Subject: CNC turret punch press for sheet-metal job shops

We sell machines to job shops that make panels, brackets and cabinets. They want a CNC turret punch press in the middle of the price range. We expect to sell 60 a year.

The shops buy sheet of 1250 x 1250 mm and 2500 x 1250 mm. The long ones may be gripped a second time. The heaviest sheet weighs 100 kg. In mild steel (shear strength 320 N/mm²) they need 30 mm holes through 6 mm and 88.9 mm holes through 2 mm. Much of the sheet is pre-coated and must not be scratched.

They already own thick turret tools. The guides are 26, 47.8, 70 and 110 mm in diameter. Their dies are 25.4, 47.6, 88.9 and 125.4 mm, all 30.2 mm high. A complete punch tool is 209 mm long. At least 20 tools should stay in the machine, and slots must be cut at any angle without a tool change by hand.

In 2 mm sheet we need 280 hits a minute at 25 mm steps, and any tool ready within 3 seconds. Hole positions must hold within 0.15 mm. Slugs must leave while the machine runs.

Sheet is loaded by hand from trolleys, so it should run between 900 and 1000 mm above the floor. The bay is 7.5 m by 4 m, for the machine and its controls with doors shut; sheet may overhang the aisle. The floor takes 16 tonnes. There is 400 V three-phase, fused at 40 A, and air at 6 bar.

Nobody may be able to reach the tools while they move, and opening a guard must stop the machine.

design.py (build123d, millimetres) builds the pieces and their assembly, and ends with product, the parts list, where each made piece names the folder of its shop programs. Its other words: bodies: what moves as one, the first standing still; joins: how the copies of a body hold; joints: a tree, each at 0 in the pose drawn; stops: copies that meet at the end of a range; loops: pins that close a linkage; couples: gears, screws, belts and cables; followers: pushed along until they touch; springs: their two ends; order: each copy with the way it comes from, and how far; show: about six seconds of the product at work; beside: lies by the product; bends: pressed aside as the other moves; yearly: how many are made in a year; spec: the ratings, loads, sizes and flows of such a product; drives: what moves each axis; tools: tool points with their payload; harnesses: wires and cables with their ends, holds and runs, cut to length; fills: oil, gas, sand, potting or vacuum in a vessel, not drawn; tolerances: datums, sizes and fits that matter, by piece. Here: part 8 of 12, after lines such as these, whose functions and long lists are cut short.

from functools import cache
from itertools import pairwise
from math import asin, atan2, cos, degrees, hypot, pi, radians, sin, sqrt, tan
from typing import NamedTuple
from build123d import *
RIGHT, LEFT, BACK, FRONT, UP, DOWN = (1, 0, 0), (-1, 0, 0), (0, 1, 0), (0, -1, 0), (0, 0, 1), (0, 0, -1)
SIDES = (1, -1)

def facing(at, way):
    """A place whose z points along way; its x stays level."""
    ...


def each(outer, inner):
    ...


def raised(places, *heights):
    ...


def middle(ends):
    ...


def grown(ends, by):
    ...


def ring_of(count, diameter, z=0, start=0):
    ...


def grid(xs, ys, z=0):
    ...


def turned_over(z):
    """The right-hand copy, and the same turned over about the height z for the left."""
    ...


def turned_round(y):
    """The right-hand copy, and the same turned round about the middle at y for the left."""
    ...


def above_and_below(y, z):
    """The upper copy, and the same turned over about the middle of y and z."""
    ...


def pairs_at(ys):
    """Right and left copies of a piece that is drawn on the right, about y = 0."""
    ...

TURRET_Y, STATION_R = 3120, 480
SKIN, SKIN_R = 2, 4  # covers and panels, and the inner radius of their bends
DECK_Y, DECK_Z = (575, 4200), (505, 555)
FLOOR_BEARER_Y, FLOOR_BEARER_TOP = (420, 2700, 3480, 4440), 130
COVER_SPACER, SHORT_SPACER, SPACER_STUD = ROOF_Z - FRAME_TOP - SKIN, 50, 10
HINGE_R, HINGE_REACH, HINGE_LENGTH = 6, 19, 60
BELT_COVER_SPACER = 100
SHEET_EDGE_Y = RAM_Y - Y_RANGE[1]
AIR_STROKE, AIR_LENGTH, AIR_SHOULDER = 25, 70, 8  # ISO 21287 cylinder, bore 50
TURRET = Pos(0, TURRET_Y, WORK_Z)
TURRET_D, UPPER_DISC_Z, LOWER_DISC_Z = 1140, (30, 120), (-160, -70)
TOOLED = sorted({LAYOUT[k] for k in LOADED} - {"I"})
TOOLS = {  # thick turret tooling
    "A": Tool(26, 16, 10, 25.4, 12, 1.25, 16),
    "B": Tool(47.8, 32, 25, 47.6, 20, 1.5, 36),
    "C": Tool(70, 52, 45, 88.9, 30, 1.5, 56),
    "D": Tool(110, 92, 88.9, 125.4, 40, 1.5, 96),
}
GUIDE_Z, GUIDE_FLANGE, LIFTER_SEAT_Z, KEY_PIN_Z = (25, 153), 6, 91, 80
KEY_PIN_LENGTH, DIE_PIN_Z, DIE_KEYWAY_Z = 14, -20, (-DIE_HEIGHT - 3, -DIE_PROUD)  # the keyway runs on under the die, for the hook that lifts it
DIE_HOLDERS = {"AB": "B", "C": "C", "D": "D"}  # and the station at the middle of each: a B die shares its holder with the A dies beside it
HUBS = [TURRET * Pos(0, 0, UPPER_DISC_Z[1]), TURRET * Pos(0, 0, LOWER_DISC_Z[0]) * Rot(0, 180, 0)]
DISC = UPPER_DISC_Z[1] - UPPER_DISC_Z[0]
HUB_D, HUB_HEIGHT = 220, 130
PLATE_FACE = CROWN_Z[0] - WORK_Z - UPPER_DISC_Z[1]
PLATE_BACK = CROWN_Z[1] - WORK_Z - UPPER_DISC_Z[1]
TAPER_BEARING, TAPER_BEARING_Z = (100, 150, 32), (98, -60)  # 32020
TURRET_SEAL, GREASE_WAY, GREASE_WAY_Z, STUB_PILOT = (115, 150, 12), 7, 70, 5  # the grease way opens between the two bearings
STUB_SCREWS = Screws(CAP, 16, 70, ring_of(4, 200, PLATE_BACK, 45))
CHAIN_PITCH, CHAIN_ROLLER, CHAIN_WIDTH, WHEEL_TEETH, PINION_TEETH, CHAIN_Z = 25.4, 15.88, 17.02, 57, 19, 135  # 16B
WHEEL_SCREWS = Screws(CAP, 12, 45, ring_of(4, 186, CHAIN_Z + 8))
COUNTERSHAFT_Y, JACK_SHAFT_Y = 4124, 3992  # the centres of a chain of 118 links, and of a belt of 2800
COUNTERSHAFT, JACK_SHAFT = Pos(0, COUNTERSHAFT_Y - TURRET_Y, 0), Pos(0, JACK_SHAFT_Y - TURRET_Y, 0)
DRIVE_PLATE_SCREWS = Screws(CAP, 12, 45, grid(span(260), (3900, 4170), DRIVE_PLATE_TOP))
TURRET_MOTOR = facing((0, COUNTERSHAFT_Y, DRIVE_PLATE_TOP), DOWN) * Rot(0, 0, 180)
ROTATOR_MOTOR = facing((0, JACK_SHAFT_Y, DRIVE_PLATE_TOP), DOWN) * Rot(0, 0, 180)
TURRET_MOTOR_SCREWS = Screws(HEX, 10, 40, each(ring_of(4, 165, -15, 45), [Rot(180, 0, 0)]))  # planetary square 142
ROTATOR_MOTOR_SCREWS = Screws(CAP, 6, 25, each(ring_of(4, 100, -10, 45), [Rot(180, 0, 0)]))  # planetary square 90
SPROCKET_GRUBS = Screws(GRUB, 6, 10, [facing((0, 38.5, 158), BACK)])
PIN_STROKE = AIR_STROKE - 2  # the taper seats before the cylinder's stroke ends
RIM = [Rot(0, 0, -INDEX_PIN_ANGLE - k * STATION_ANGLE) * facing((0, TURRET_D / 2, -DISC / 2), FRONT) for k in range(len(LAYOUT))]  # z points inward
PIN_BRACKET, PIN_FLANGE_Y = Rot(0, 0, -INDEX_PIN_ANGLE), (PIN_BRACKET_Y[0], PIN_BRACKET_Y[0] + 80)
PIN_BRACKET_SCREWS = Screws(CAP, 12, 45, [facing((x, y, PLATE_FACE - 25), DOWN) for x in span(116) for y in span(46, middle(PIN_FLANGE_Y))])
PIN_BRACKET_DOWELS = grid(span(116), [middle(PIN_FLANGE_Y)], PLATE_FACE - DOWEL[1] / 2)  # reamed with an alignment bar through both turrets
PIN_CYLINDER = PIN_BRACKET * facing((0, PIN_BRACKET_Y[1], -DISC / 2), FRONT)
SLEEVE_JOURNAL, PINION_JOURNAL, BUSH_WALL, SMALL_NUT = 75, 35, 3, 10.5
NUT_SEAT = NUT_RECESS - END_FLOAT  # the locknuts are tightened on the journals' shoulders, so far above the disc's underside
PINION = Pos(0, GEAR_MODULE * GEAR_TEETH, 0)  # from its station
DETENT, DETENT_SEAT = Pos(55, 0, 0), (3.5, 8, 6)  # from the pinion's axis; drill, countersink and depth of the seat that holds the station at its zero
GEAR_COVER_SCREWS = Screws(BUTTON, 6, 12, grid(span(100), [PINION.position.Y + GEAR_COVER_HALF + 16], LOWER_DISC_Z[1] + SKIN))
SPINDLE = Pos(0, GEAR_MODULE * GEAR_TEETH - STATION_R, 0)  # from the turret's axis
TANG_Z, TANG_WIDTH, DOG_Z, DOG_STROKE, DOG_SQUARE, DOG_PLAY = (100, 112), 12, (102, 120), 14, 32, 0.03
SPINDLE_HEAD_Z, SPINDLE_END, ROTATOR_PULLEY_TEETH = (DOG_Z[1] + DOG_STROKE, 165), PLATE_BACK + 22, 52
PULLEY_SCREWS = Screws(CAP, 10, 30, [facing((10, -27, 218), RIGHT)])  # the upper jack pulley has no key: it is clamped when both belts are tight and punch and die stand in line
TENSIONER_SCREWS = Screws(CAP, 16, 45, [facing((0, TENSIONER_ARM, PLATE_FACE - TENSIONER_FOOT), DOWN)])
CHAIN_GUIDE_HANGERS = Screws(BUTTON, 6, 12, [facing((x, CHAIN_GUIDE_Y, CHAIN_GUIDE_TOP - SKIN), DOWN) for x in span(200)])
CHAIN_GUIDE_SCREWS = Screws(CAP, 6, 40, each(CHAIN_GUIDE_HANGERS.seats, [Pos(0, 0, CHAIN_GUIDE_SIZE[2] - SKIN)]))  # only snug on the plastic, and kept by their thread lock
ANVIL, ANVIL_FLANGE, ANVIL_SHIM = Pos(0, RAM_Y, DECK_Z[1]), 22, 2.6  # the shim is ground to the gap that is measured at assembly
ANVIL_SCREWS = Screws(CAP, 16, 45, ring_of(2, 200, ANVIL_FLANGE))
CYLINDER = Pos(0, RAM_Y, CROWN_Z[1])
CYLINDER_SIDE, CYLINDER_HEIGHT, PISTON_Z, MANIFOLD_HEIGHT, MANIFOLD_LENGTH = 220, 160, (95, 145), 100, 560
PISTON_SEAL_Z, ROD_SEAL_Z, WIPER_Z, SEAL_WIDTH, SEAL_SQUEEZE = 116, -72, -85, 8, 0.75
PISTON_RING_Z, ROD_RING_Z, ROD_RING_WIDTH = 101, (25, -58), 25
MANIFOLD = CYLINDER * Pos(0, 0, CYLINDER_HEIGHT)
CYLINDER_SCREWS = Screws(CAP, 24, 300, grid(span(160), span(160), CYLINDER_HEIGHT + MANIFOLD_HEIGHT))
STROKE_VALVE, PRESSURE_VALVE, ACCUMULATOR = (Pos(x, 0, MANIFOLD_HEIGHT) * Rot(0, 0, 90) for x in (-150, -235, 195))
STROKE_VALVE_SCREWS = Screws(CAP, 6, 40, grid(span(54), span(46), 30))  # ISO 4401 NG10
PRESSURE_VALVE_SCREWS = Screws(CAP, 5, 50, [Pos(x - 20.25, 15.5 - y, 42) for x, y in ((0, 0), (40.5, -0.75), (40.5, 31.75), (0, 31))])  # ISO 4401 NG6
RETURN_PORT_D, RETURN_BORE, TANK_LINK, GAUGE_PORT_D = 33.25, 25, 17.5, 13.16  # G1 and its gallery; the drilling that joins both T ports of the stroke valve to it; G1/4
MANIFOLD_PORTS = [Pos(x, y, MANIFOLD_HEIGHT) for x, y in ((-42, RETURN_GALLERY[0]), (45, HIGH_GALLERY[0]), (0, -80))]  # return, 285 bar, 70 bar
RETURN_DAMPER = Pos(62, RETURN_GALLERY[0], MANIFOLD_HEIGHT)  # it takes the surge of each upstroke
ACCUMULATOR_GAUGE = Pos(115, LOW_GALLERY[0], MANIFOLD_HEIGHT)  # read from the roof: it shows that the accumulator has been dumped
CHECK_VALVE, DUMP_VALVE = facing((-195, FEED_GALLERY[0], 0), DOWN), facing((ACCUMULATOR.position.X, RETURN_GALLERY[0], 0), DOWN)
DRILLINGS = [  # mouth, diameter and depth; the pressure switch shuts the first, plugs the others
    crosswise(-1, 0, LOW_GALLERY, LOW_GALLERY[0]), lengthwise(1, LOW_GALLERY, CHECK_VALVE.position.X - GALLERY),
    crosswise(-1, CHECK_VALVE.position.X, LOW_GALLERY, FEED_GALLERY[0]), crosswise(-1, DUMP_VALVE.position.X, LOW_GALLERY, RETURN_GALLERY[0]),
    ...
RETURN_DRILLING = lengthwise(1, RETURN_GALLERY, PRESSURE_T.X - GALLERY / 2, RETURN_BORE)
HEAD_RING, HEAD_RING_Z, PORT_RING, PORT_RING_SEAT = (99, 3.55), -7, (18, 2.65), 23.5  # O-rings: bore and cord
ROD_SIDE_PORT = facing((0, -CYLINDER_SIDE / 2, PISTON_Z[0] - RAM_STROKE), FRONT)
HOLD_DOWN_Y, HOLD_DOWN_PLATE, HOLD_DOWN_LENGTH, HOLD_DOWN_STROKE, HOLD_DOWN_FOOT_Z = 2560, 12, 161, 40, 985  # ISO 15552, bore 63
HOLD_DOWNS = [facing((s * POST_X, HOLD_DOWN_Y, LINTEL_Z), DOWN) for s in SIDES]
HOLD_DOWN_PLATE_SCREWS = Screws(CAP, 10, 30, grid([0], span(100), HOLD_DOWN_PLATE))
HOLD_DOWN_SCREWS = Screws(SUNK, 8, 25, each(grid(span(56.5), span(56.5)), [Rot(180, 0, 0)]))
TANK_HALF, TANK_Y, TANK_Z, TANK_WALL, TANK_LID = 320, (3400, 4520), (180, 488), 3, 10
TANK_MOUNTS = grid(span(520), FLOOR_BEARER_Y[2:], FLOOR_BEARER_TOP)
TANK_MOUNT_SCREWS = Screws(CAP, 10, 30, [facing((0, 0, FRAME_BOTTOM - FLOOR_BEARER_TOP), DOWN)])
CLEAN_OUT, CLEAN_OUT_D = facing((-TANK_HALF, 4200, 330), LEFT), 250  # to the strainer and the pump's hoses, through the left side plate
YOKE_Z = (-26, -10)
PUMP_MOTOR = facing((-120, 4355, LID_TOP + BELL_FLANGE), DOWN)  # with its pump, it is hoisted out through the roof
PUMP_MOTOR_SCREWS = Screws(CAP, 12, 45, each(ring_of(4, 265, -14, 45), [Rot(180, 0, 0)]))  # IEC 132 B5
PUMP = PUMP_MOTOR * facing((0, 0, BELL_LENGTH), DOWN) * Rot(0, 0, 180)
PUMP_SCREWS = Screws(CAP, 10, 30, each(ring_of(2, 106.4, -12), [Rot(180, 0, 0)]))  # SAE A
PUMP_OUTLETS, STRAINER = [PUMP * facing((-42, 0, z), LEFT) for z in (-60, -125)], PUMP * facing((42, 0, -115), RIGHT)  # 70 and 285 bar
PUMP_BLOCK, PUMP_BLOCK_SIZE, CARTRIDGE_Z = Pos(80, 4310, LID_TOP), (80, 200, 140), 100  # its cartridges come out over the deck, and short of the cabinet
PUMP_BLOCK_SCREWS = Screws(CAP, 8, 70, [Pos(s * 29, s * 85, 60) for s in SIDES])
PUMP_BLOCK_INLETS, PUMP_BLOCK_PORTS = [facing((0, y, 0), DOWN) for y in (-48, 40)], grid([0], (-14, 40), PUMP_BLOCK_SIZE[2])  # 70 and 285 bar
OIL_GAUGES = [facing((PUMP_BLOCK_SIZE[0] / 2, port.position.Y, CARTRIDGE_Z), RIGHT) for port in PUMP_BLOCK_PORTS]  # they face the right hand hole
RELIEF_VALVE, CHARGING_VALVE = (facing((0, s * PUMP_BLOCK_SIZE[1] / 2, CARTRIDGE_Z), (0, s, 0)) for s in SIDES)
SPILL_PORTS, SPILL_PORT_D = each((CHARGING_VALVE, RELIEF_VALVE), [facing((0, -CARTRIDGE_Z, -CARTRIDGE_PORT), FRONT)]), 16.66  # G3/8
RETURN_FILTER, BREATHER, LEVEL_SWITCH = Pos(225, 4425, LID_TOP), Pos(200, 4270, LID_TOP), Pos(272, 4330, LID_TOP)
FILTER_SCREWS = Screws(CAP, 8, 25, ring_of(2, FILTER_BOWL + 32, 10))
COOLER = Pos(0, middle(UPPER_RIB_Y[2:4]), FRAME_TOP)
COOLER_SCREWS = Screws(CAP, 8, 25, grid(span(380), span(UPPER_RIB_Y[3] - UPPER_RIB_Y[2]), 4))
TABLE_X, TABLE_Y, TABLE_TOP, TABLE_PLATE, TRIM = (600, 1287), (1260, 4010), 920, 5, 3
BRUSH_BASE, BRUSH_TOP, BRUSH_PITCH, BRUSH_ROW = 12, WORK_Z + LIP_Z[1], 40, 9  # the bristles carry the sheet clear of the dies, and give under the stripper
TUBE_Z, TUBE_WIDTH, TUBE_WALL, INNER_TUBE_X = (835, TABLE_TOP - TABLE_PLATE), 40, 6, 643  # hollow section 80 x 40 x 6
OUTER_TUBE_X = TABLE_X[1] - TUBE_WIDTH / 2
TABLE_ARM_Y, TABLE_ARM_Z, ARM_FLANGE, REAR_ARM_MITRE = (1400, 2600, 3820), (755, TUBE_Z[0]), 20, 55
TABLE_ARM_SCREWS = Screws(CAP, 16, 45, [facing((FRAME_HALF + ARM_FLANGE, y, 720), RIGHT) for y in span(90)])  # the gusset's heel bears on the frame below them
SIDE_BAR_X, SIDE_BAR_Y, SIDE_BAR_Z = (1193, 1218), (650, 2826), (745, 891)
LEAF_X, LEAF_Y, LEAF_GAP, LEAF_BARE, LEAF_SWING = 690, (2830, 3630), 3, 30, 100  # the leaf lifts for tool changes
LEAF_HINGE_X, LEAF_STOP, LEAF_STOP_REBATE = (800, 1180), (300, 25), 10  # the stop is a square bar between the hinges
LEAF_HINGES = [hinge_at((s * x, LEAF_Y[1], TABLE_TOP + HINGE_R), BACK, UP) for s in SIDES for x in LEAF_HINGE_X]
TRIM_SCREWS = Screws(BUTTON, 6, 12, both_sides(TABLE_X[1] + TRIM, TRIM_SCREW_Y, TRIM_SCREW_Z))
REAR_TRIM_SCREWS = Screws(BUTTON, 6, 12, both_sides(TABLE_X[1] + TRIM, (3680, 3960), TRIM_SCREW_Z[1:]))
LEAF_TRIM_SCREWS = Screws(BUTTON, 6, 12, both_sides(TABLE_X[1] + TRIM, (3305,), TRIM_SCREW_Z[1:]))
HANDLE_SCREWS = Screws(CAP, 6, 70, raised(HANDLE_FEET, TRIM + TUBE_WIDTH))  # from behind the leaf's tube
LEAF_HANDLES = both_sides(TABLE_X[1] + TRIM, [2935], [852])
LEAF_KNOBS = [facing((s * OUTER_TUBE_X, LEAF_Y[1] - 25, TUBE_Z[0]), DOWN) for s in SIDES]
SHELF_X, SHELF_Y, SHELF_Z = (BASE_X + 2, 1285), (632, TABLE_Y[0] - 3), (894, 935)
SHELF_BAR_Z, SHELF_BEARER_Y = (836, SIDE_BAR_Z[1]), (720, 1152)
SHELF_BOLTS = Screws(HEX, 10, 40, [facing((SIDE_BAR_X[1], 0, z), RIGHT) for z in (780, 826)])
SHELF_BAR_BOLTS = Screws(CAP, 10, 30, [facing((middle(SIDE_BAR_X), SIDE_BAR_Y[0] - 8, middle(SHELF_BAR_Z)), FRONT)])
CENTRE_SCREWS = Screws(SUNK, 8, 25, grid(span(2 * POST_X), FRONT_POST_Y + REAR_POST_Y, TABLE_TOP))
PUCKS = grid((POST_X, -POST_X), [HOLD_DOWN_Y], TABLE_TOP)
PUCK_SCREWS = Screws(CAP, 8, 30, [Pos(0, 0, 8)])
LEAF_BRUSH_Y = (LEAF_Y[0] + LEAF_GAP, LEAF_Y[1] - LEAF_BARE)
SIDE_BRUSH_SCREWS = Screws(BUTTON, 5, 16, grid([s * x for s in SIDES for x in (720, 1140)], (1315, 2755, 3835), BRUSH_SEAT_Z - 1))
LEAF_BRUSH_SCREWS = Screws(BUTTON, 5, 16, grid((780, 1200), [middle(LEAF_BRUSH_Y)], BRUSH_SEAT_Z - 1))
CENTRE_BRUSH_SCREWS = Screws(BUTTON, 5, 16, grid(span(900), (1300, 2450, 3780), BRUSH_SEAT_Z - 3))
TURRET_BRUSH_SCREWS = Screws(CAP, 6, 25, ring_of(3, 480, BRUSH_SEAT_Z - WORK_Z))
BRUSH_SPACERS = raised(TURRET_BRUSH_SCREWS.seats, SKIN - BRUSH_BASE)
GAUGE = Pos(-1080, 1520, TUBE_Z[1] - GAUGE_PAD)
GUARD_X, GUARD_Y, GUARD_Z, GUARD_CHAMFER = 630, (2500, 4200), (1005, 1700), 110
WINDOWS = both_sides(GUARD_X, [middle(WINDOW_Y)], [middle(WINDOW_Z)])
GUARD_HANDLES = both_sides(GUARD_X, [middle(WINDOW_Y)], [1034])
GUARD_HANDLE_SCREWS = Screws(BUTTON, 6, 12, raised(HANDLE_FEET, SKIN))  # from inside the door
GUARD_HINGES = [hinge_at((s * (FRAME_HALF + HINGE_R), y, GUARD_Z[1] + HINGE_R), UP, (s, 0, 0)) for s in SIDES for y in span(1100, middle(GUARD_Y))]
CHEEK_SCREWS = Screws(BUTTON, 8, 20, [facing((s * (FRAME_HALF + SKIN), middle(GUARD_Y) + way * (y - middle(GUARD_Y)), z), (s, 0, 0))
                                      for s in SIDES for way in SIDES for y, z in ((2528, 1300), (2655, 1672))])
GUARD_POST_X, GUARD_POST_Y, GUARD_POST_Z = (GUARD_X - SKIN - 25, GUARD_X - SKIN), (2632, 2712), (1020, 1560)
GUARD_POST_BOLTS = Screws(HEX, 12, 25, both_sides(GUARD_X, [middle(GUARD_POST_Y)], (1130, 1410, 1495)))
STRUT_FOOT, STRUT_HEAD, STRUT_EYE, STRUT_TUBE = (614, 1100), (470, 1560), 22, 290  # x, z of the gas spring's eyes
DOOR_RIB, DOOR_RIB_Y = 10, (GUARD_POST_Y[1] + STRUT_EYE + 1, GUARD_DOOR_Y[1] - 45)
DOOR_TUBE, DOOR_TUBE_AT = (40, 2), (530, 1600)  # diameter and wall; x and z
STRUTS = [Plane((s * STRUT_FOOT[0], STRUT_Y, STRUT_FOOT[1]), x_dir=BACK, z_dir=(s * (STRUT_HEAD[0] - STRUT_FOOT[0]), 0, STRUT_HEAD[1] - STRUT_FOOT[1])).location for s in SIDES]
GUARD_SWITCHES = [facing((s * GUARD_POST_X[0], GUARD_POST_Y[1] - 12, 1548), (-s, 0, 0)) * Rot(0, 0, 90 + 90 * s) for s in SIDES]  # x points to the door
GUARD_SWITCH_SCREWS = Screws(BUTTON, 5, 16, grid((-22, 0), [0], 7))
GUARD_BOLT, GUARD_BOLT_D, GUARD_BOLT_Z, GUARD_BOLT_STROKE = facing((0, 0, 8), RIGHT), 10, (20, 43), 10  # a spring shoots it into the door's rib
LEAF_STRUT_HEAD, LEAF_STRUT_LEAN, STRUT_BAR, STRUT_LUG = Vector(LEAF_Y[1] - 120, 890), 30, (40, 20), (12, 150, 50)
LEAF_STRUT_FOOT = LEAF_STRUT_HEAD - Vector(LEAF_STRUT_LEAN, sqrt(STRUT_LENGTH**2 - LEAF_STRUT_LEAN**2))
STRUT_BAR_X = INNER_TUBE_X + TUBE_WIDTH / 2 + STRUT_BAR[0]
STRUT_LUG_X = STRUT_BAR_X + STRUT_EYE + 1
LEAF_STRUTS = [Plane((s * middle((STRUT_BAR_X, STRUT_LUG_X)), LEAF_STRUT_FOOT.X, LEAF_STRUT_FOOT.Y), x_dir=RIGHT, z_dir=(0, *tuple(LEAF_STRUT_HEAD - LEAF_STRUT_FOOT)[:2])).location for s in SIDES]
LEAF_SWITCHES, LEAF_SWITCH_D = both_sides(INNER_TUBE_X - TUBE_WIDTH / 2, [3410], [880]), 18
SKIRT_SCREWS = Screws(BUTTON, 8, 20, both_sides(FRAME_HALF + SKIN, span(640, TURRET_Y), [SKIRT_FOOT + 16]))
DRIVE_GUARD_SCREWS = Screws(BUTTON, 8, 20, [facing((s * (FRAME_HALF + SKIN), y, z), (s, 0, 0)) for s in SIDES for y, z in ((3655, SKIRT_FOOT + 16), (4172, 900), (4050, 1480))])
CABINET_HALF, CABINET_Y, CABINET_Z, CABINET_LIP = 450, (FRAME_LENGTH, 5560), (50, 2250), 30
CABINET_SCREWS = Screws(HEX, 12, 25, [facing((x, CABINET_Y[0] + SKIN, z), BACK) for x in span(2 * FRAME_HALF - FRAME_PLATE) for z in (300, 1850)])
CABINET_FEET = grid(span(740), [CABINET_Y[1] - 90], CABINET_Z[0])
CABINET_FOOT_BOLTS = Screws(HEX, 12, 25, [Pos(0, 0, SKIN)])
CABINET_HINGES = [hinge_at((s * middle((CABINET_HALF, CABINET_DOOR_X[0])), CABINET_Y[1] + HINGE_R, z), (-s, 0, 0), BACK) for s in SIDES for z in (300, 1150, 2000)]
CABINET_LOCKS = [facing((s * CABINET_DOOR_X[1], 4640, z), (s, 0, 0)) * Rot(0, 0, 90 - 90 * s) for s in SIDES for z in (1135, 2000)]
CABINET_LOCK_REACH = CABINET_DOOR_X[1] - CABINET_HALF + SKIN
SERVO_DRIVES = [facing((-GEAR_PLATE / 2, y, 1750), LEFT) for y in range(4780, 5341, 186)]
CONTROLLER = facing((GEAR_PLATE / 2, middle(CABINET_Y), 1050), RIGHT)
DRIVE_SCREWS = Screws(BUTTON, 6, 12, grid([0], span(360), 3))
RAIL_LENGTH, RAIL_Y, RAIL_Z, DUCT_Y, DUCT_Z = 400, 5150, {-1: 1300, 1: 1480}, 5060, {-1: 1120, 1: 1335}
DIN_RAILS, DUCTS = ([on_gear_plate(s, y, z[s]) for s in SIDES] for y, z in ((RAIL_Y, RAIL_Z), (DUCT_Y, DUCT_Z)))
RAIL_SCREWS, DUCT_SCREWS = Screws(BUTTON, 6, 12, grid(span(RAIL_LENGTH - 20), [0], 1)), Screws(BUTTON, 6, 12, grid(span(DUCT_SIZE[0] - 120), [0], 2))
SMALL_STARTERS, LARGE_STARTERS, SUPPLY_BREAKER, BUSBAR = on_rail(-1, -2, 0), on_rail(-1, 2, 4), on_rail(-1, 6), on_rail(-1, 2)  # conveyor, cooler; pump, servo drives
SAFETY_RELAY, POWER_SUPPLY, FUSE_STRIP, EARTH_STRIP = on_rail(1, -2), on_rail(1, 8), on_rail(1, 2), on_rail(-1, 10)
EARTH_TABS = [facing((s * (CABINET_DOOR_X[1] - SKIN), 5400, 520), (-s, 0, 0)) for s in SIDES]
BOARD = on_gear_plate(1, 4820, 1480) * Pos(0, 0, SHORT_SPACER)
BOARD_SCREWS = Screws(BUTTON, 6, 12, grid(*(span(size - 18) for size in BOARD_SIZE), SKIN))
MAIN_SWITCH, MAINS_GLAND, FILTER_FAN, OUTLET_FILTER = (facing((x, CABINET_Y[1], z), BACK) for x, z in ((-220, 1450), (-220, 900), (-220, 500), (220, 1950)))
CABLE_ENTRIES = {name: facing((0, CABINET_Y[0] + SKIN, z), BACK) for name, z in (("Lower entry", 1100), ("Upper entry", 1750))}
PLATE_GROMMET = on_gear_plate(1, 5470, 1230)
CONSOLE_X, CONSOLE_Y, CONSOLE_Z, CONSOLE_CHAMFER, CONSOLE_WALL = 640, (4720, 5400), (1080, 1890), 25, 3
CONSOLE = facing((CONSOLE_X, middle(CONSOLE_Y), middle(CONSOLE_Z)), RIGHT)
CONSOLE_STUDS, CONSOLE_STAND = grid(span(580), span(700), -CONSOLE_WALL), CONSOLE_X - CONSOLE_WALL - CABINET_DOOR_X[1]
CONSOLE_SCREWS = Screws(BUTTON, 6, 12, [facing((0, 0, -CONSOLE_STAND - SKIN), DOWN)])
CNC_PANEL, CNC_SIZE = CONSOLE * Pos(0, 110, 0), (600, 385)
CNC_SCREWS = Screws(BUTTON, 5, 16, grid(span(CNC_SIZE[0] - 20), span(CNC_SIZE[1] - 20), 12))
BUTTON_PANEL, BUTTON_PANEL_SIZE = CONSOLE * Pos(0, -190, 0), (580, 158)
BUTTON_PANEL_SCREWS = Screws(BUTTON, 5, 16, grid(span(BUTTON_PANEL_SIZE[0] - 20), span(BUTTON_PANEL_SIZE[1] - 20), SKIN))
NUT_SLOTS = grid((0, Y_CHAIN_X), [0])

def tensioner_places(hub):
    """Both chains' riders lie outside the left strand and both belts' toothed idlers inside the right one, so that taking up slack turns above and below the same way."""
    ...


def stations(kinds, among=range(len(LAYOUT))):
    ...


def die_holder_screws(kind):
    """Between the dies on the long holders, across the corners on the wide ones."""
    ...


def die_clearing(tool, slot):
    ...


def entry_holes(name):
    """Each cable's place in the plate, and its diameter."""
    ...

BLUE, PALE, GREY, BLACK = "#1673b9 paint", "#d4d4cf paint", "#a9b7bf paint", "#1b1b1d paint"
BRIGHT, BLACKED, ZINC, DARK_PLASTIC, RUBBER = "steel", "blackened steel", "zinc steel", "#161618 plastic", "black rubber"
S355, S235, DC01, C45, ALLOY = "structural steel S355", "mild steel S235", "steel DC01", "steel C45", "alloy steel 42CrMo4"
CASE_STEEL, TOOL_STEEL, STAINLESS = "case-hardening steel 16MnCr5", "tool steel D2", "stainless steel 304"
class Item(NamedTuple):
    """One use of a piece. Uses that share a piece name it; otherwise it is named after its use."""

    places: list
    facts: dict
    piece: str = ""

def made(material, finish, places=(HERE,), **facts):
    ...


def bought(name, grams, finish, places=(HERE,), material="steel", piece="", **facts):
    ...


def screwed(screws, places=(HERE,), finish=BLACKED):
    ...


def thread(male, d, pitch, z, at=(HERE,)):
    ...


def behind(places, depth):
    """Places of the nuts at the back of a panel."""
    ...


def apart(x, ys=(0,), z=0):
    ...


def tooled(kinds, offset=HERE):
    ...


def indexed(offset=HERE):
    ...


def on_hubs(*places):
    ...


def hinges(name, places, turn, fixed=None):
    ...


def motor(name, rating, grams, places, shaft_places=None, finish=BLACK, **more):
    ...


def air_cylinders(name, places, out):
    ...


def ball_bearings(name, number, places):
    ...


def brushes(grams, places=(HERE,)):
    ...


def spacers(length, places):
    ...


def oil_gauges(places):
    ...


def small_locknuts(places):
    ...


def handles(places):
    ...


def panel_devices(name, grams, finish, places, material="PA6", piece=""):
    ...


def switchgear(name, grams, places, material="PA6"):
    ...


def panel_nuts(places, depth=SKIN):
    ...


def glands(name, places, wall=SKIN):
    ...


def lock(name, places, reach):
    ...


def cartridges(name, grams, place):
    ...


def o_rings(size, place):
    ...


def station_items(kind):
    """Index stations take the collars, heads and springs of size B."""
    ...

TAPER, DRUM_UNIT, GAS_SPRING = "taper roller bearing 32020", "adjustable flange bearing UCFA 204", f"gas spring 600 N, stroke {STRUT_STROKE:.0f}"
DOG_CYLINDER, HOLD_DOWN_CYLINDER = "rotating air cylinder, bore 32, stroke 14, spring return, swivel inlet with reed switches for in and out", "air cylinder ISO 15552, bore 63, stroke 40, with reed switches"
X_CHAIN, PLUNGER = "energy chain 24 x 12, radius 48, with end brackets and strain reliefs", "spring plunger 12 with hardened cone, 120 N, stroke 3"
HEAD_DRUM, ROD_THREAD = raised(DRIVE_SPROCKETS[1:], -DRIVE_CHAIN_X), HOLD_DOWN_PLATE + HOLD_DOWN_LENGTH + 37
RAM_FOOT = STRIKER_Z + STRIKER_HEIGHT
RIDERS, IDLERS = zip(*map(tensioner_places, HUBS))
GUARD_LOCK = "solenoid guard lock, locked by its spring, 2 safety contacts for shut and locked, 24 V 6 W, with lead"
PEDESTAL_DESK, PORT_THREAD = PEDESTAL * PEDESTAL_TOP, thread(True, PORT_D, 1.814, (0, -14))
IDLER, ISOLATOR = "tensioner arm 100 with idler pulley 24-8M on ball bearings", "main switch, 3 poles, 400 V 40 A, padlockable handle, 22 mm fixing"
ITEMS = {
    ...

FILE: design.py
    "Sheet": bought("steel sheet 1270 x 1295 x 1.5", 19300, "#6d7074 paint", [Pos(0, SHEET_EDGE_Y, BRUSH_TOP)], prop=True),
    # Turrets and their drive
    "Upper turret": made("ductile iron", BRIGHT, [TURRET]),
    "Lower turret": made("ductile iron", BRIGHT, [TURRET]),
    "Stub shaft": made(ALLOY, BRIGHT, HUBS, threads=thread(True, 100, 2, (TAPER_BEARING_Z[1] - 20, TAPER_BEARING_Z[1] + 2))),
    "Stub shaft screw": screwed(STUB_SCREWS, HUBS),
    "Turret bearing cone": bought(TAPER, 1250, BRIGHT, raised(HUBS, *TAPER_BEARING_Z)),
    "Turret bearing cup": bought(TAPER, 650, BRIGHT, raised(HUBS, *TAPER_BEARING_Z)),
    "Turret locknut": bought("locknut KMK 20, M100 x 2, with locking insert", 780, BLACKED, behind(HUBS, -TAPER_BEARING_Z[1]), threads=thread(False, 100, 2, (0, 20))),
    "Turret seal": bought("shaft seal DIN 3760 AS 115 x 150 x 12, NBR", 110, RUBBER, raised(HUBS, HUB_HEIGHT + 1), "rubber NBR"),
    "Bearing cap": bought("sealing cap 150 x 15, NBR on steel", 170, RUBBER, raised(HUBS, -DISC), "rubber NBR"),
    "Grease nipple": bought("grease nipple DIN 71412 A, M10", 8, ZINC, raised(HUBS, PLATE_FACE + STUB_PILOT), threads=thread(True, 10, 1.5, (0, -7))),
    "Turret sprocket": made(C45, BLACKED, HUBS),
    "Turret sprocket screw": screwed(WHEEL_SCREWS, HUBS),
    "Turret chain": bought("roller chain 16B-1, 118 links", 8100, BLACKED, raised(HUBS, CHAIN_Z)),
    "Countershaft": made(C45, BRIGHT, [Pos(0, COUNTERSHAFT_Y)]),
    "Countershaft sprocket": bought("sprocket 16B, 19 teeth, keyed bore 50", 2700, BLACKED, on_hubs(COUNTERSHAFT), threads=thread(False, 6, 1, (4, -13.5), SPROCKET_GRUBS.seats)),
    "Sprocket key": bought("key DIN 6885 A 14 x 9 x 36", 33, BRIGHT, on_hubs(COUNTERSHAFT)),
    "Sprocket set screw": screwed(SPROCKET_GRUBS, on_hubs(COUNTERSHAFT)),
    **ball_bearings("Countershaft bearing", 6208, [Pos(0, COUNTERSHAFT_Y, DECK_Z[1] - 18)]),
    "Drive plate": made(S235, BLUE),
    "Drive plate screw": screwed(DRIVE_PLATE_SCREWS),
    **motor("Turret motor", "servo gearmotor 400 V 3100 W, 15 N m, planetary 25:1, brake, absolute encoder", (29600, 1350), [TURRET_MOTOR]),
    "Turret motor screw": screwed(TURRET_MOTOR_SCREWS, [TURRET_MOTOR]),
    "Index bush": made(CASE_STEEL, BRIGHT, on_hubs(*RIM)),
    "Index pin": made(CASE_STEEL, BRIGHT, on_hubs(RIM[0])),
    "Pin bracket": made(C45, BLACKED, on_hubs(PIN_BRACKET)),
    "Pin bracket screw": screwed(PIN_BRACKET_SCREWS, on_hubs(PIN_BRACKET)),
    "Pin bracket dowel": Item(each(on_hubs(PIN_BRACKET), PIN_BRACKET_DOWELS), {"bought": "ISO2338 8x24"}, "Dowel"),
    **air_cylinders("Pin", on_hubs(PIN_CYLINDER), PIN_STROKE),
    "Anvil": made(C45, BRIGHT, [ANVIL]),
    "Anvil shim": made(C45, BRIGHT, [ANVIL]),
    "Anvil screw": screwed(ANVIL_SCREWS, [ANVIL]),
    "Turret brush": brushes(5600, [Pos(0, TURRET_Y)]),
    "Brush spacer": spacers(SHORT_SPACER, each([TURRET], BRUSH_SPACERS)),
    "Turret brush screw": screwed(TURRET_BRUSH_SCREWS, [TURRET]),
    # Tool rotator and stations
    **motor("Rotator motor", "servo gearmotor 400 V 750 W, 2.4 N m, planetary 20:1, absolute encoder", (6500, 280), [ROTATOR_MOTOR]),
    "Rotator motor screw": screwed(ROTATOR_MOTOR_SCREWS, [ROTATOR_MOTOR]),
    "Jack shaft": made(C45, BRIGHT, [Pos(0, JACK_SHAFT_Y)]),
    **ball_bearings("Jack shaft bearing", 6206, [Pos(0, JACK_SHAFT_Y, DECK_Z[1] - 16)]),
    **{name: item for wheel, places in (("Phasing", on_hubs(JACK_SHAFT)[:1]), ("Jack", on_hubs(JACK_SHAFT)[1:]), ("Spindle", on_hubs(SPINDLE))) for name, item in {
        f"{wheel} pulley": bought("timing pulley 52-8M-30 with flanges, slit clamp hub, keyed bore 35", 4100, BLACKED, places, piece="Rotator pulley", threads=thread(False, 10, 1.5, (-11, -34), PULLEY_SCREWS.seats)),
        f"{wheel} pulley screw": screwed(PULLEY_SCREWS, places)}.items()},
    **{f"{wheel} key": bought("key DIN 6885 A 10 x 8 x 45", 27, BRIGHT, places, piece="Pulley key") for wheel, places in (("Jack", on_hubs(JACK_SHAFT)[1:]), ("Spindle", on_hubs(SPINDLE)))},
    "Rotator belt": bought("timing belt 2800-8M-30, pin-joined", 530, RUBBER, on_hubs(SPINDLE), "rubber PU"),  # it is closed round the shafts
    "Chain tensioner": bought("tensioner arm 100 with polyethylene rider 80, for chain 16B", 2700, ZINC, list(RIDERS)),
    "Idler axle": bought(IDLER, 2100, ZINC, list(IDLERS)),
    "Idler roller": bought(IDLER, 350, BRIGHT, list(IDLERS)),
    "Tensioner screw": screwed(TENSIONER_SCREWS, [place for hub in HUBS for place in tensioner_places(hub)]),
    "Chain guide": made("acetal (POM)", DARK_PLASTIC, HUBS[:1]),
    "Chain guide hanger": spacers(BELT_COVER_SPACER, CHAIN_GUIDE_HANGERS.on(HUBS[:1]).seats),
    "Chain guide screw": screwed(CHAIN_GUIDE_SCREWS, HUBS[:1]),
    "Rotator spindle": made(ALLOY, BRIGHT, on_hubs(SPINDLE), threads=thread(True, 30, 1.5, (PLATE_BACK + 1, SPINDLE_END))),
    **ball_bearings("Spindle bearing", 6206, raised(on_hubs(SPINDLE), PLATE_FACE, PLATE_BACK - 16)),
    "Spindle locknut": small_locknuts(raised(on_hubs(SPINDLE), PLATE_BACK)),
    "Rotator dog": made(ALLOY, BLACKED, on_hubs(SPINDLE)),
    "Dog cylinder": bought(DOG_CYLINDER, 400, "aluminium", on_hubs(SPINDLE), "aluminium", threads=thread(False, 30, 1.5, (PLATE_BACK + SMALL_NUT, SPINDLE_END))),
    "Dog rod": bought(DOG_CYLINDER, 170, "chrome", on_hubs(SPINDLE), threads=thread(True, 8, 1.25, (DOG_Z[1] + 26, DOG_Z[1] + 12))),
    "Upper index pinion": made(CASE_STEEL, BRIGHT, indexed(PINION), threads=thread(True, 30, 1.5, (UPPER_DISC_Z[0] + 4, UPPER_DISC_Z[0] + NUT_SEAT - 3))),
    "Lower index pinion": made(CASE_STEEL, BRIGHT, indexed(PINION), threads=thread(True, 30, 1.5, (LOWER_DISC_Z[0] + 4, LOWER_DISC_Z[0] + NUT_SEAT - 3))),
    "Punch sleeve": made(CASE_STEEL, BRIGHT, indexed(), threads=thread(True, 70, 2, (UPPER_DISC_Z[0] + 1, UPPER_DISC_Z[0] + NUT_SEAT - 4))),
    "Die sleeve": made(CASE_STEEL, BRIGHT, indexed(), threads=thread(True, 70, 2, (LOWER_DISC_Z[0] + 1, LOWER_DISC_Z[0] + NUT_SEAT - 4))),
    "Thrust ring": made(TOOL_STEEL, BRIGHT, [place for disc in (UPPER_DISC_Z, LOWER_DISC_Z) for place in raised(indexed(), disc[1])]),
    "Gear cover": made(DC01, ZINC, indexed()),
    "Gear cover screw": screwed(GEAR_COVER_SCREWS, indexed(), ZINC),
    **{name: item for level, (low, high) in (("Upper", UPPER_DISC_Z), ("Lower", LOWER_DISC_Z)) for name, item in {
        f"{level} sleeve bush": bought("bronze bush 75 x 81 x 70, self-lubricating, with graphite plugs", 450, "bronze", raised(indexed(), high), "bronze", "Sleeve bush"),
        f"{level} pinion bush": bought("flanged bronze bush 35 x 41 x 76, self-lubricating, with graphite plugs", 260, "bronze", raised(indexed(PINION), high), "bronze", "Pinion bush"),
        f"{level} sleeve locknut": bought("locknut KMFE 14, M70 x 2, with locking screw in its face", 320, BLACKED, behind(indexed(), -low - NUT_SEAT), piece="Sleeve locknut", threads=thread(False, 70, 2, (0, 15))),
        f"{level} pinion locknut": small_locknuts(behind(indexed(PINION), -low - NUT_SEAT)),
        f"{level} detent plunger": bought(PLUNGER, 14, BRIGHT, raised(indexed(PINION * DETENT), high), piece="Detent plunger"),
        f"{level} detent pin": bought(PLUNGER, 4, BRIGHT, raised(indexed(PINION * DETENT), high), piece="Detent pin")}.items()},
    **{f"Tool holder {kind}": made(CASE_STEEL, BRIGHT, each([TURRET], stations(kind))) for kind in TOOLS},
    **{name: item for kind in TOOLED for name, item in station_items(kind).items()},
    **{f"Die holder {name}": made(ALLOY, BLACKED, each([TURRET], stations(kind))) for name, kind in DIE_HOLDERS.items()},
    **{f"Die holder screw {name}": screwed(die_holder_screws(kind), each([TURRET], stations(kind))) for name, kind in DIE_HOLDERS.items()},
    "Key pin": Item(tooled("I", facing((0, 3 - TOOLS["B"].body / 2, KEY_PIN_Z), FRONT)), {"bought": "ISO2338 5x14"}),
    "Die key pin": Item(tooled("I", facing((0, die_clearing(TOOLS["B"], True) / 2, DIE_PIN_Z), BACK)), {"bought": "ISO2338 5x14"}, "Key pin"),
    # Ram, hold-downs and power pack
    "Ram cylinder": made(C45, BLACKED, [CYLINDER]),
    "Ram": made(ALLOY, "chrome", [CYLINDER], threads=thread(False, 36, 2, (RAM_FOOT, RAM_FOOT + 38))),
    "Striker": made(TOOL_STEEL, BRIGHT, [CYLINDER], threads=thread(True, 36, 2, (RAM_FOOT, RAM_FOOT + 34))),
    "Position magnet": bought("ring magnet for a position transducer, in a brass holder 40 x 16", 130, "brass", [CYLINDER], "brass"),
    "Piston seal": bought("piston seal 105 x 95 x 8, NBR, 400 bar", 16, RUBBER, raised([CYLINDER], PISTON_SEAL_Z), "rubber NBR"),
    "Rod seal": bought("rod seal 75 x 85 x 8, NBR, 400 bar", 12, RUBBER, raised([CYLINDER], ROD_SEAL_Z), "rubber NBR"),
    "Rod wiper": bought("wiper 75 x 85 x 8, NBR", 12, RUBBER, raised([CYLINDER], WIPER_Z), "rubber NBR"),
    "Piston ring": bought("guide ring 105 x 100 x 9.7, bronze-filled PTFE tape, scarf-cut", 24, "bronze", raised([CYLINDER], PISTON_RING_Z), "PTFE tape"),
    "Rod ring": bought("guide ring 75 x 80 x 25, bronze-filled PTFE tape, scarf-cut", 46, "bronze", raised([CYLINDER], *ROD_RING_Z), "PTFE tape"),
    "Manifold": made(C45, BLACKED, [MANIFOLD]),
    "Cylinder screw": screwed(CYLINDER_SCREWS, [CYLINDER]),
    "Ram transducer": bought("magnetostrictive position transducer 24 V, M18 x 1.5, rod 240, range 125", 480, "stainless steel", raised([MANIFOLD], MANIFOLD_HEIGHT), threads=thread(True, 18, 1.5, (0, -25))),
    "Stroke valve": bought("servo valve NG10, 315 bar, 24 V 50 W, with face seals", 7100, BLACK, [MANIFOLD * STROKE_VALVE]),
    "Stroke valve screw": screwed(STROKE_VALVE_SCREWS, [MANIFOLD * STROKE_VALVE]),
    "Pressure valve": bought("fast solenoid valve NG6, 10 ms, P to T at rest, 350 bar, 24 V 30 W, with face seals", 2000, BLACK, [MANIFOLD * PRESSURE_VALVE]),
    "Pressure valve screw": screwed(PRESSURE_VALVE_SCREWS, [MANIFOLD * PRESSURE_VALVE]),
    "Accumulator": bought("diaphragm accumulator 2 litres, 210 bar, G3/4", 6600, BLACK, [MANIFOLD * ACCUMULATOR], threads=thread(True, 26.44, 1.814, (0, -16))),
    "Check valve": cartridges("check valve, 350 bar, 150 l/min", 190, MANIFOLD * CHECK_VALVE),
    "Dump valve": cartridges("solenoid seat valve, open at rest, relieving at 100 bar, 24 V 20 W", 480, MANIFOLD * DUMP_VALVE),
    "Pressure switch": bought("pressure switch G1/2, 24 V, set to 55 bar", 130, "stainless steel", [MANIFOLD * DRILLINGS[0][0]], threads=PORT_THREAD),
    "Head O-ring": o_rings(HEAD_RING, MANIFOLD * Pos(0, 0, HEAD_RING_Z)),
    "Port O-ring": o_rings(PORT_RING, MANIFOLD * MANIFOLD_PORTS[2] * Pos(0, 0, 1 - MANIFOLD_HEIGHT)),
    "Hold-down plate": made(S235, BLACKED, HOLD_DOWNS),
    "Hold-down plate screw": screwed(HOLD_DOWN_PLATE_SCREWS, HOLD_DOWNS),
    "Hold-down cylinder": bought(HOLD_DOWN_CYLINDER, 1550, "aluminium", HOLD_DOWNS, "aluminium", threads=thread(False, 8, 1.25, (-HOLD_DOWN_PLATE, -28), HOLD_DOWN_SCREWS.seats)),
    "Hold-down rod": bought(HOLD_DOWN_CYLINDER, 530, "chrome", HOLD_DOWNS, threads=thread(True, 16, 1.5, (ROD_THREAD, ROD_THREAD + 32))),
    "Hold-down screw": screwed(HOLD_DOWN_SCREWS, HOLD_DOWNS),
    "Hold-down foot": made(C45, BLACKED, HOLD_DOWNS),
    "Hold-down puck": made(C45, BLACKED, PUCKS),
    "Puck screw": screwed(PUCK_SCREWS, PUCKS),
    "Tank trough": made(S235, BLUE),
    "Tank baffle": made(S235, BLUE),
    "Tank end": made(S235, BLUE, grid([0], grown(TANK_Y, -TANK_WALL / 2))),
    "Tank foot": made(S235, BLUE, grid([0], FLOOR_BEARER_Y[2:])),
    "Tank lid": made(S235, BLUE),
    "Clean-out cover": bought("tank end cover 280 with gasket, centre bolt M16, sight glass and drain cock", 1900, "aluminium", [CLEAN_OUT], "aluminium", threads=thread(True, 16, 2, (-TANK_WALL, YOKE_Z[0] - 6))),
    "Cover yoke": bought("yoke M16 for a tank end cover 280", 1300, ZINC, [CLEAN_OUT], threads=thread(False, 16, 2, YOKE_Z[::-1])),
    "Tank mount": bought("rubber-metal mount 50 x 30, M10", 160, RUBBER, TANK_MOUNTS, threads=thread(False, 10, 1.5, (0, 12)) + thread(True, 10, 1.5, (30, 46))),
    "Tank mount screw": screwed(TANK_MOUNT_SCREWS, TANK_MOUNTS),
    **motor("Pump motor", "motor IEC 132 B5, 400 V 11000 W, 1450 rpm", (78000, 1060), [PUMP_MOTOR], finish="#55585c paint"),
    "Pump motor screw": screwed(PUMP_MOTOR_SCREWS, [PUMP_MOTOR]),
    "Bell housing": bought("bell housing 300, SAE A", 3600, "aluminium", [PUMP_MOTOR], "aluminium", threads=thread(False, 10, 1.5, (-12, -30), PUMP_SCREWS.on([PUMP]).within(PUMP_MOTOR).seats)),
    "Pump coupling": bought("jaw coupling 78, keyed bores 38 and 18", 1100, "aluminium", [PUMP_MOTOR], "aluminium"),
    **motor("Pump", "double gear pump 25 + 14 cm3, 70 and 285 bar, SAE A", (9200, 190), [PUMP], threads=[{"male": False, "d": 33.25, "pitch": 2.309, "from": [42, 0, -115], "to": [22, 0, -115]}]),
    "Pump screw": screwed(PUMP_SCREWS, [PUMP]),
    "Pump block": made(C45, BLACKED, [PUMP_BLOCK]),
    "Pump block screw": screwed(PUMP_BLOCK_SCREWS, [PUMP_BLOCK]),
    "Hose adapter": bought("stud coupling ISO 8434-1, G1/2 to 16S", 80, ZINC, each([PUMP_BLOCK], PUMP_BLOCK_PORTS) + each([MANIFOLD], MANIFOLD_PORTS[1:]), threads=PORT_THREAD),
    "Return adapter": bought("stud coupling ISO 8434-1, G1 to 28L", 170, ZINC, [MANIFOLD * MANIFOLD_PORTS[0]], threads=thread(True, RETURN_PORT_D, 2.309, (0, -14))),
    "Return plug": bought("screw plug DIN 908 G1", 115, ZINC, [MANIFOLD * RETURN_DRILLING[0]], threads=thread(True, RETURN_PORT_D, 2.309, (0, -14))),
    "Return damper": bought("diaphragm damper 0.5 litre, 50 bar, precharged to 1 bar, G3/4", 1700, BLACK, [MANIFOLD * RETURN_DAMPER], threads=thread(True, 26.44, 1.814, (0, -16))),
    "Oil gauge": oil_gauges(each([PUMP_BLOCK], OIL_GAUGES)),
    "Inlet adapter": bought("stud coupling ISO 8434-1, G1/2 to 16S", 80, ZINC, each([PUMP_BLOCK], PUMP_BLOCK_INLETS), piece="Hose adapter", threads=PORT_THREAD),
    "Charging valve": cartridges("accumulator charging valve with check, 63 to 70 bar", 340, PUMP_BLOCK * CHARGING_VALVE),
    "Relief valve": cartridges("relief valve, set to 285 bar", 270, PUMP_BLOCK * RELIEF_VALVE),
    "Suction strainer": bought("suction strainer G1, 125 micron", 260, ZINC, [STRAINER], threads=thread(True, 33.25, 2.309, (0, -16))),
    "Level switch": bought("oil level and temperature switch G1/2, 24 V", 160, "brass", [LEVEL_SWITCH], "brass", threads=PORT_THREAD),
    "Port plug": bought("screw plug DIN 908 G1/2", 45, ZINC, [CYLINDER * ROD_SIDE_PORT, *(MANIFOLD * mouth for mouth, _, _ in DRILLINGS[1:])], threads=PORT_THREAD),
    "Accumulator gauge": oil_gauges([MANIFOLD * ACCUMULATOR_GAUGE]),
    "Return pipe": bought("pipe nipple G3/8 x 250", 190, BRIGHT, each([PUMP_BLOCK], SPILL_PORTS), threads=thread(True, SPILL_PORT_D, 1.337, (0, -10))),
    "Return filter": bought("tank-top return filter, 10 micron, 200 l/min, G1, with bypass", 3100, "aluminium", [RETURN_FILTER], "aluminium"),
    "Filter screw": screwed(FILTER_SCREWS, [RETURN_FILTER]),
    "Breather": bought("filler breather G3/4", 180, DARK_PLASTIC, [BREATHER], "PA6", threads=thread(True, 26.44, 1.814, (0, -14))),
    "Oil cooler": bought("air-oil cooler, G1, with 3 bar bypass valve, fan 400 V 250 W", 21000, BLACK, [COOLER], "aluminium"),
    "Cooler screw": screwed(COOLER_SCREWS, [COOLER]),
    "Cooler duct": made(DC01, PALE, each([COOLER], ring_of(2, 0))),
    # Tables
    "Front centre plate": made(S235, BLUE),
    "Rear centre plate": made(S235, BLUE),
    "Centre plate screw": screwed(CENTRE_SCREWS),
    "Slot seal": bought("double strip brush for a slot of 56, self-adhesive, 1525 long", 420, DARK_PLASTIC, NUT_SLOTS, "nylon bristle"),
    "Front centre brush": brushes(18000),
    "Rear centre brush": brushes(5600),
    "Centre brush screw": screwed(CENTRE_BRUSH_SCREWS),
    "Table arm flange": made(S235, BLUE, pairs_at(TABLE_ARM_Y)),
    "Table gusset": made(S235, BLUE, pairs_at(TABLE_ARM_Y)),
    "Table arm": made(S235, BLUE, pairs_at(TABLE_ARM_Y[:2])),
    "Rear table arm": made(S235, BLUE, pairs_at(TABLE_ARM_Y[2:])),
    "Table arm screw": screwed(TABLE_ARM_SCREWS, pairs_at(TABLE_ARM_Y)),
    "Inner table tube": made(S235, BLUE, apart(INNER_TUBE_X)),
    "Outer table tube": made(S235, BLUE, apart(OUTER_TUBE_X)),
    "Short table tube": made(S235, BLUE, apart(OUTER_TUBE_X)),
    "Side bar": made(S235, BLUE, apart(middle(SIDE_BAR_X))),
    "Table plate": made(S235, BLUE, turned_over(TABLE_TOP - TABLE_PLATE / 2)),
    "Leaf ledge": made(S235, BLUE, apart(middle(TABLE_X), LEAF_Y[:1], TUBE_Z[1])),
    "Leaf stop": made(S235, BLACK, apart(middle(LEAF_HINGE_X), LEAF_Y[1:], TABLE_TOP + HINGE_R)),
    "Back rail": made(STAINLESS, STAINLESS, apart(middle(TABLE_X), TABLE_Y[1:])),
    "Front trim": made(STAINLESS, STAINLESS, apart(TABLE_X[1] + TRIM / 2)),
    "Front trim screw": screwed(TRIM_SCREWS, finish=ZINC),
    "Rear trim": made(STAINLESS, STAINLESS, apart(TABLE_X[1] + TRIM / 2)),
    "Rear trim screw": screwed(REAR_TRIM_SCREWS, finish=ZINC),
    "Right side brush": brushes(18000),
    "Left side brush": brushes(18000),
    "Side brush screw": screwed(SIDE_BRUSH_SCREWS),
    "Leaf brush": brushes(6000, turned_round(middle(LEAF_BRUSH_Y))),
    "Leaf brush screw": screwed(LEAF_BRUSH_SCREWS, turned_round(middle(LEAF_BRUSH_Y))),
    "Leaf plate": made(S235, BLUE, turned_over(TABLE_TOP - TABLE_PLATE / 2)),
    "Leaf tube": made(S235, BLUE, apart(OUTER_TUBE_X)),
    "Leaf trim": made(STAINLESS, STAINLESS, apart(TABLE_X[1] + TRIM / 2)),
    "Leaf trim screw": screwed(LEAF_TRIM_SCREWS, finish=ZINC),

    **hinges("Table hinge", LEAF_HINGES, 0),
    "Leaf handle": handles(LEAF_HANDLES),
    "Leaf handle screw": screwed(HANDLE_SCREWS, LEAF_HANDLES),
    "Leaf knob": bought("knob 32, stud M8", 35, DARK_PLASTIC, LEAF_KNOBS, "bakelite", threads=thread(True, 8, 1.25, (0, -8))),
    "Shelf": made(DC01, BLUE, turned_round(middle(SHELF_Y))),
    "Shelf bearer": made(S235, BLUE, pairs_at(SHELF_BEARER_Y)),
    "Shelf bolt": screwed(SHELF_BOLTS, pairs_at(SHELF_BEARER_Y)),
    "Shelf bar": made(S235, BLUE, turned_over(middle(SHELF_BAR_Z))),
    "Shelf bar bolt": screwed(SHELF_BAR_BOLTS, turned_over(middle(SHELF_BAR_Z))),
    "Gauge pad": made(S235, BLUE, [GAUGE]),
    **air_cylinders("Gauge", [GAUGE], 0),
    "Gauge pin": made(CASE_STEEL, BRIGHT, raised([GAUGE], AIR_SHOULDER)),
    # Turret guards
    "Guard cheek": made(DC01, PALE, turned_round(middle(GUARD_Y))),
    "Mirrored guard cheek": made(DC01, PALE, turned_round(middle(GUARD_Y))[::-1]),
    "Cheek screw": screwed(CHEEK_SCREWS),
    "Guard post": made(S235, PALE, turned_round(middle(GUARD_POST_Y))),
    "Guard post bolt": screwed(GUARD_POST_BOLTS, finish=ZINC),
    "Right guard door": made(DC01, PALE),
    "Left guard door": made(DC01, PALE),
    "Door rib": made(S235, PALE, pairs_at([y + DOOR_RIB / 2 for y in DOOR_RIB_Y])),
    "Door tube": made(S235, PALE, [facing((s * DOOR_TUBE_AT[0], 0, DOOR_TUBE_AT[1]), BACK) for s in SIDES]),
    **hinges("Guard hinge", GUARD_HINGES, -90, each(GUARD_HINGES, [Rot(0, 180, 0)])),
    "Guard window": made("PC", "clear", WINDOWS),
    "Glazing rubber": bought("glazing rubber, H section, for 2 and 6 mm", 420, RUBBER, WINDOWS, "rubber EPDM"),
    "Guard handle": handles(GUARD_HANDLES),
    "Guard handle screw": screwed(GUARD_HANDLE_SCREWS, GUARD_HANDLES),
    "Guard switch": bought(GUARD_LOCK, 130, "#b01820 plastic", GUARD_SWITCHES, "PA6"),
    "Guard switch screw": screwed(GUARD_SWITCH_SCREWS, GUARD_SWITCHES),
    "Guard bolt": bought(GUARD_LOCK, 15, BRIGHT, each(GUARD_SWITCHES, [GUARD_BOLT])),
    "Right drive guard": made(DC01, BLUE),
    "Left drive guard": made(DC01, BLUE),
    "Drive guard screw": screwed(DRIVE_GUARD_SCREWS),
    "Turret skirt": made(DC01, BLUE, turned_round(TURRET_Y)),
    "Skirt screw": screwed(SKIRT_SCREWS),
    "Gas spring": bought(GAS_SPRING, 260, BLACK, STRUTS),
    "Gas spring rod": bought(GAS_SPRING, 170, "chrome", STRUTS),
    **{f"Strut {end} screw": bought("shoulder screw 10 x 23, M8", 28, BLACKED, [facing((s * x, y, z), way) for s in SIDES], piece="Shoulder screw", threads=thread(True, 8, 1.25, (0, -8)))
       for end, (x, z), y, way in (("foot", STRUT_FOOT, GUARD_POST_Y[1], BACK), ("head", STRUT_HEAD, DOOR_RIB_Y[0], FRONT))},
    "Strut bar": made(S235, BLUE, apart(STRUT_BAR_X - STRUT_BAR[0] / 2, [LEAF_STRUT_FOOT.X], LEAF_STRUT_FOOT.Y)),
    "Strut lug": made(S235, BLUE, apart(STRUT_LUG_X + STRUT_LUG[0] / 2, [LEAF_STRUT_HEAD.X], LEAF_STRUT_HEAD.Y)),
    "Leaf gas spring": bought(GAS_SPRING, 260, BLACK, LEAF_STRUTS, piece="Gas spring"),
    "Leaf gas spring rod": bought(GAS_SPRING, 170, "chrome", LEAF_STRUTS, piece="Gas spring rod"),
    **{f"Leaf {end} screw": bought("shoulder screw 10 x 23, M8", 28, BLACKED, [facing((s * x, eye.X, eye.Y), (s * way, 0, 0)) for s in SIDES], piece="Shoulder screw", threads=thread(True, 8, 1.25, (0, -8)))
       for end, eye, x, way in (("foot", LEAF_STRUT_FOOT, STRUT_BAR_X, 1), ("head", LEAF_STRUT_HEAD, STRUT_LUG_X, -1))},
    "Leaf switch": bought("ferrous-sensing safety switch M18 x 1, range 5, 2 contacts, 24 V, with lock nut and lead", 140, "nickel", LEAF_SWITCHES, "brass", threads=thread(True, LEAF_SWITCH_D, 1, (0, TUBE_WIDTH))),
    # Cabinet, console and pedestal
    "Cabinet front wall": made(DC01, BLUE),
    "Cabinet rear wall": made(DC01, BLUE),
    "Cabinet roof": made(DC01, BLUE),
    "Cabinet floor": made(DC01, BLUE),
    "Gear plate": made(DC01, BLUE),
    "Cabinet screw": screwed(CABINET_SCREWS),
    "Cabinet foot": bought("levelling foot 80, its jack screw tapped M12", 800, ZINC, CABINET_FEET, threads=thread(False, 12, 1.75, (0, -28))),
    "Cabinet foot bolt": screwed(CABINET_FOOT_BOLTS, CABINET_FEET, ZINC),
    "Servo drive": bought("servo drive 400 V 16 A with safe torque off", 5600, "#55585c paint", SERVO_DRIVES, "aluminium"),
    "Controller": bought("CNC controller 24 V 90 W, five axes", 6500, "#55585c paint", [CONTROLLER], "aluminium"),
    "Drive screw": screwed(DRIVE_SCREWS, [*SERVO_DRIVES, CONTROLLER]),
    "DIN rail": bought(f"DIN rail 35 x 7.5, {RAIL_LENGTH} long", 135, ZINC, DIN_RAILS),
    "DIN rail screw": screwed(RAIL_SCREWS, DIN_RAILS),
    "Small starter": switchgear("starter: breaker 0.3 to 1.2 A with contactor, 400 V, coil 24 V", 620, SMALL_STARTERS),
    "Large starter": switchgear("starter: breaker 8 to 32 A with contactor, 400 V, coil 24 V", 950, LARGE_STARTERS),
    "Supply breaker": switchgear("circuit breaker, 3 poles, 400 V 2.5 A", 330, SUPPLY_BREAKER),
    "Busbar": switchgear("insulated plug-in busbar, 5 x 3 poles, 400 V 63 A, with infeed terminal", 210, BUSBAR),
    "Power supply": bought("power supply, 3 x 400 V to 24 V 20 A", 1200, "aluminium", POWER_SUPPLY, "aluminium"),
    "Safety relay": bought("safety relay, two channels, 24 V", 260, "#e6c020 plastic", SAFETY_RELAY, "PA6"),
    "Terminal strip": switchgear("twelve earth terminal blocks, 10 mm2", 190, EARTH_STRIP),
    "Fuse strip": switchgear("24 V distribution block: infeed, five fuse terminals of 4, 10, 4, 2 and 4 A, six 0 V terminals", 220, FUSE_STRIP),
    "Wiring duct": switchgear("slotted wiring duct 40 x 60", 180, DUCTS, "PVC"),
    "Duct screw": screwed(DUCT_SCREWS, DUCTS),
    "Duct lid": switchgear("lid 40 for a wiring duct", 75, DUCTS, "PVC"),
    "Interface board": made("FR4", "green plastic", [BOARD]),
    "Board spacer": spacers(SHORT_SPACER, BOARD_SCREWS.on([BOARD]).seats),
    "Board screw": screwed(BOARD_SCREWS, [BOARD]),
    "Main switch": switchgear(ISOLATOR, 240, [MAIN_SWITCH]),
    "Main switch handle": panel_devices(ISOLATOR, 60, "#d01c1c plastic", [MAIN_SWITCH]),
    "Main switch nut": panel_nuts([MAIN_SWITCH]),
    **glands("Mains", [MAINS_GLAND]),
    "Filter fan": switchgear("filter fan 24 V 20 W, 230 m3/h", 1500, [FILTER_FAN], "ABS"),
    "Outlet filter": switchgear("outlet filter 255", 450, [OUTLET_FILTER], "ABS"),
    **{name: bought(f"split cable entry plate for two windows 160 x 80, IP54, {len(entry_holes(name))}-way", 750, RUBBER, [place], "rubber NBR") for name, place in CABLE_ENTRIES.items()},
    "Plate grommet": bought("grommet 40", 8, RUBBER, [PLATE_GROMMET], "rubber EPDM"),
    "Right cabinet door": made(DC01, BLUE),
    "Left cabinet door": made(DC01, BLUE),
    "Cabinet door cap": made(DC01, BLUE, each(turned_round(middle(CABINET_Y)), above_and_below(CABINET_Y, CABINET_Z))),
    "Earth tab": bought("weld-on earth tab 6.3", 2, BRIGHT, EARTH_TABS),
    "Cabinet gasket": bought("foam door gasket 15 x 7, self-adhesive", 120, RUBBER, turned_round(middle(CABINET_Y)), "foam"),
    **hinges("Cabinet hinge", CABINET_HINGES, 0),
    **lock("Cabinet", CABINET_LOCKS, CABINET_LOCK_REACH),
    "Console": made(DC01, PALE),
    "Console cap": made(DC01, PALE, above_and_below(CONSOLE_Y, CONSOLE_Z)),
    "Console stud": bought(f"weld stand-off 14 x {CONSOLE_STAND}, tapped M6", 66, BRIGHT, each([CONSOLE], CONSOLE_STUDS), threads=thread(False, 6, 1, (-SKIN, -15), CONSOLE_SCREWS.seats)),
    "Console screw": screwed(CONSOLE_SCREWS, each([CONSOLE], CONSOLE_STUDS)),
    "CNC panel": bought("CNC operator panel 24 V 45 W, 17 inch, with keys", 6000, "#3b3c3e plastic", [CNC_PANEL], "ABS"),
    "CNC screen": bought("CNC operator panel 24 V 45 W, 17 inch, with keys", 330, "#151a1c plastic", [CNC_PANEL], "PC"),
    "CNC panel screw": screwed(CNC_SCREWS, [CNC_PANEL]),
    "Button panel": made(DC01, "#3b3c3e paint", [BUTTON_PANEL]),
    "Button panel screw": screwed(BUTTON_PANEL_SCREWS, [BUTTON_PANEL]),
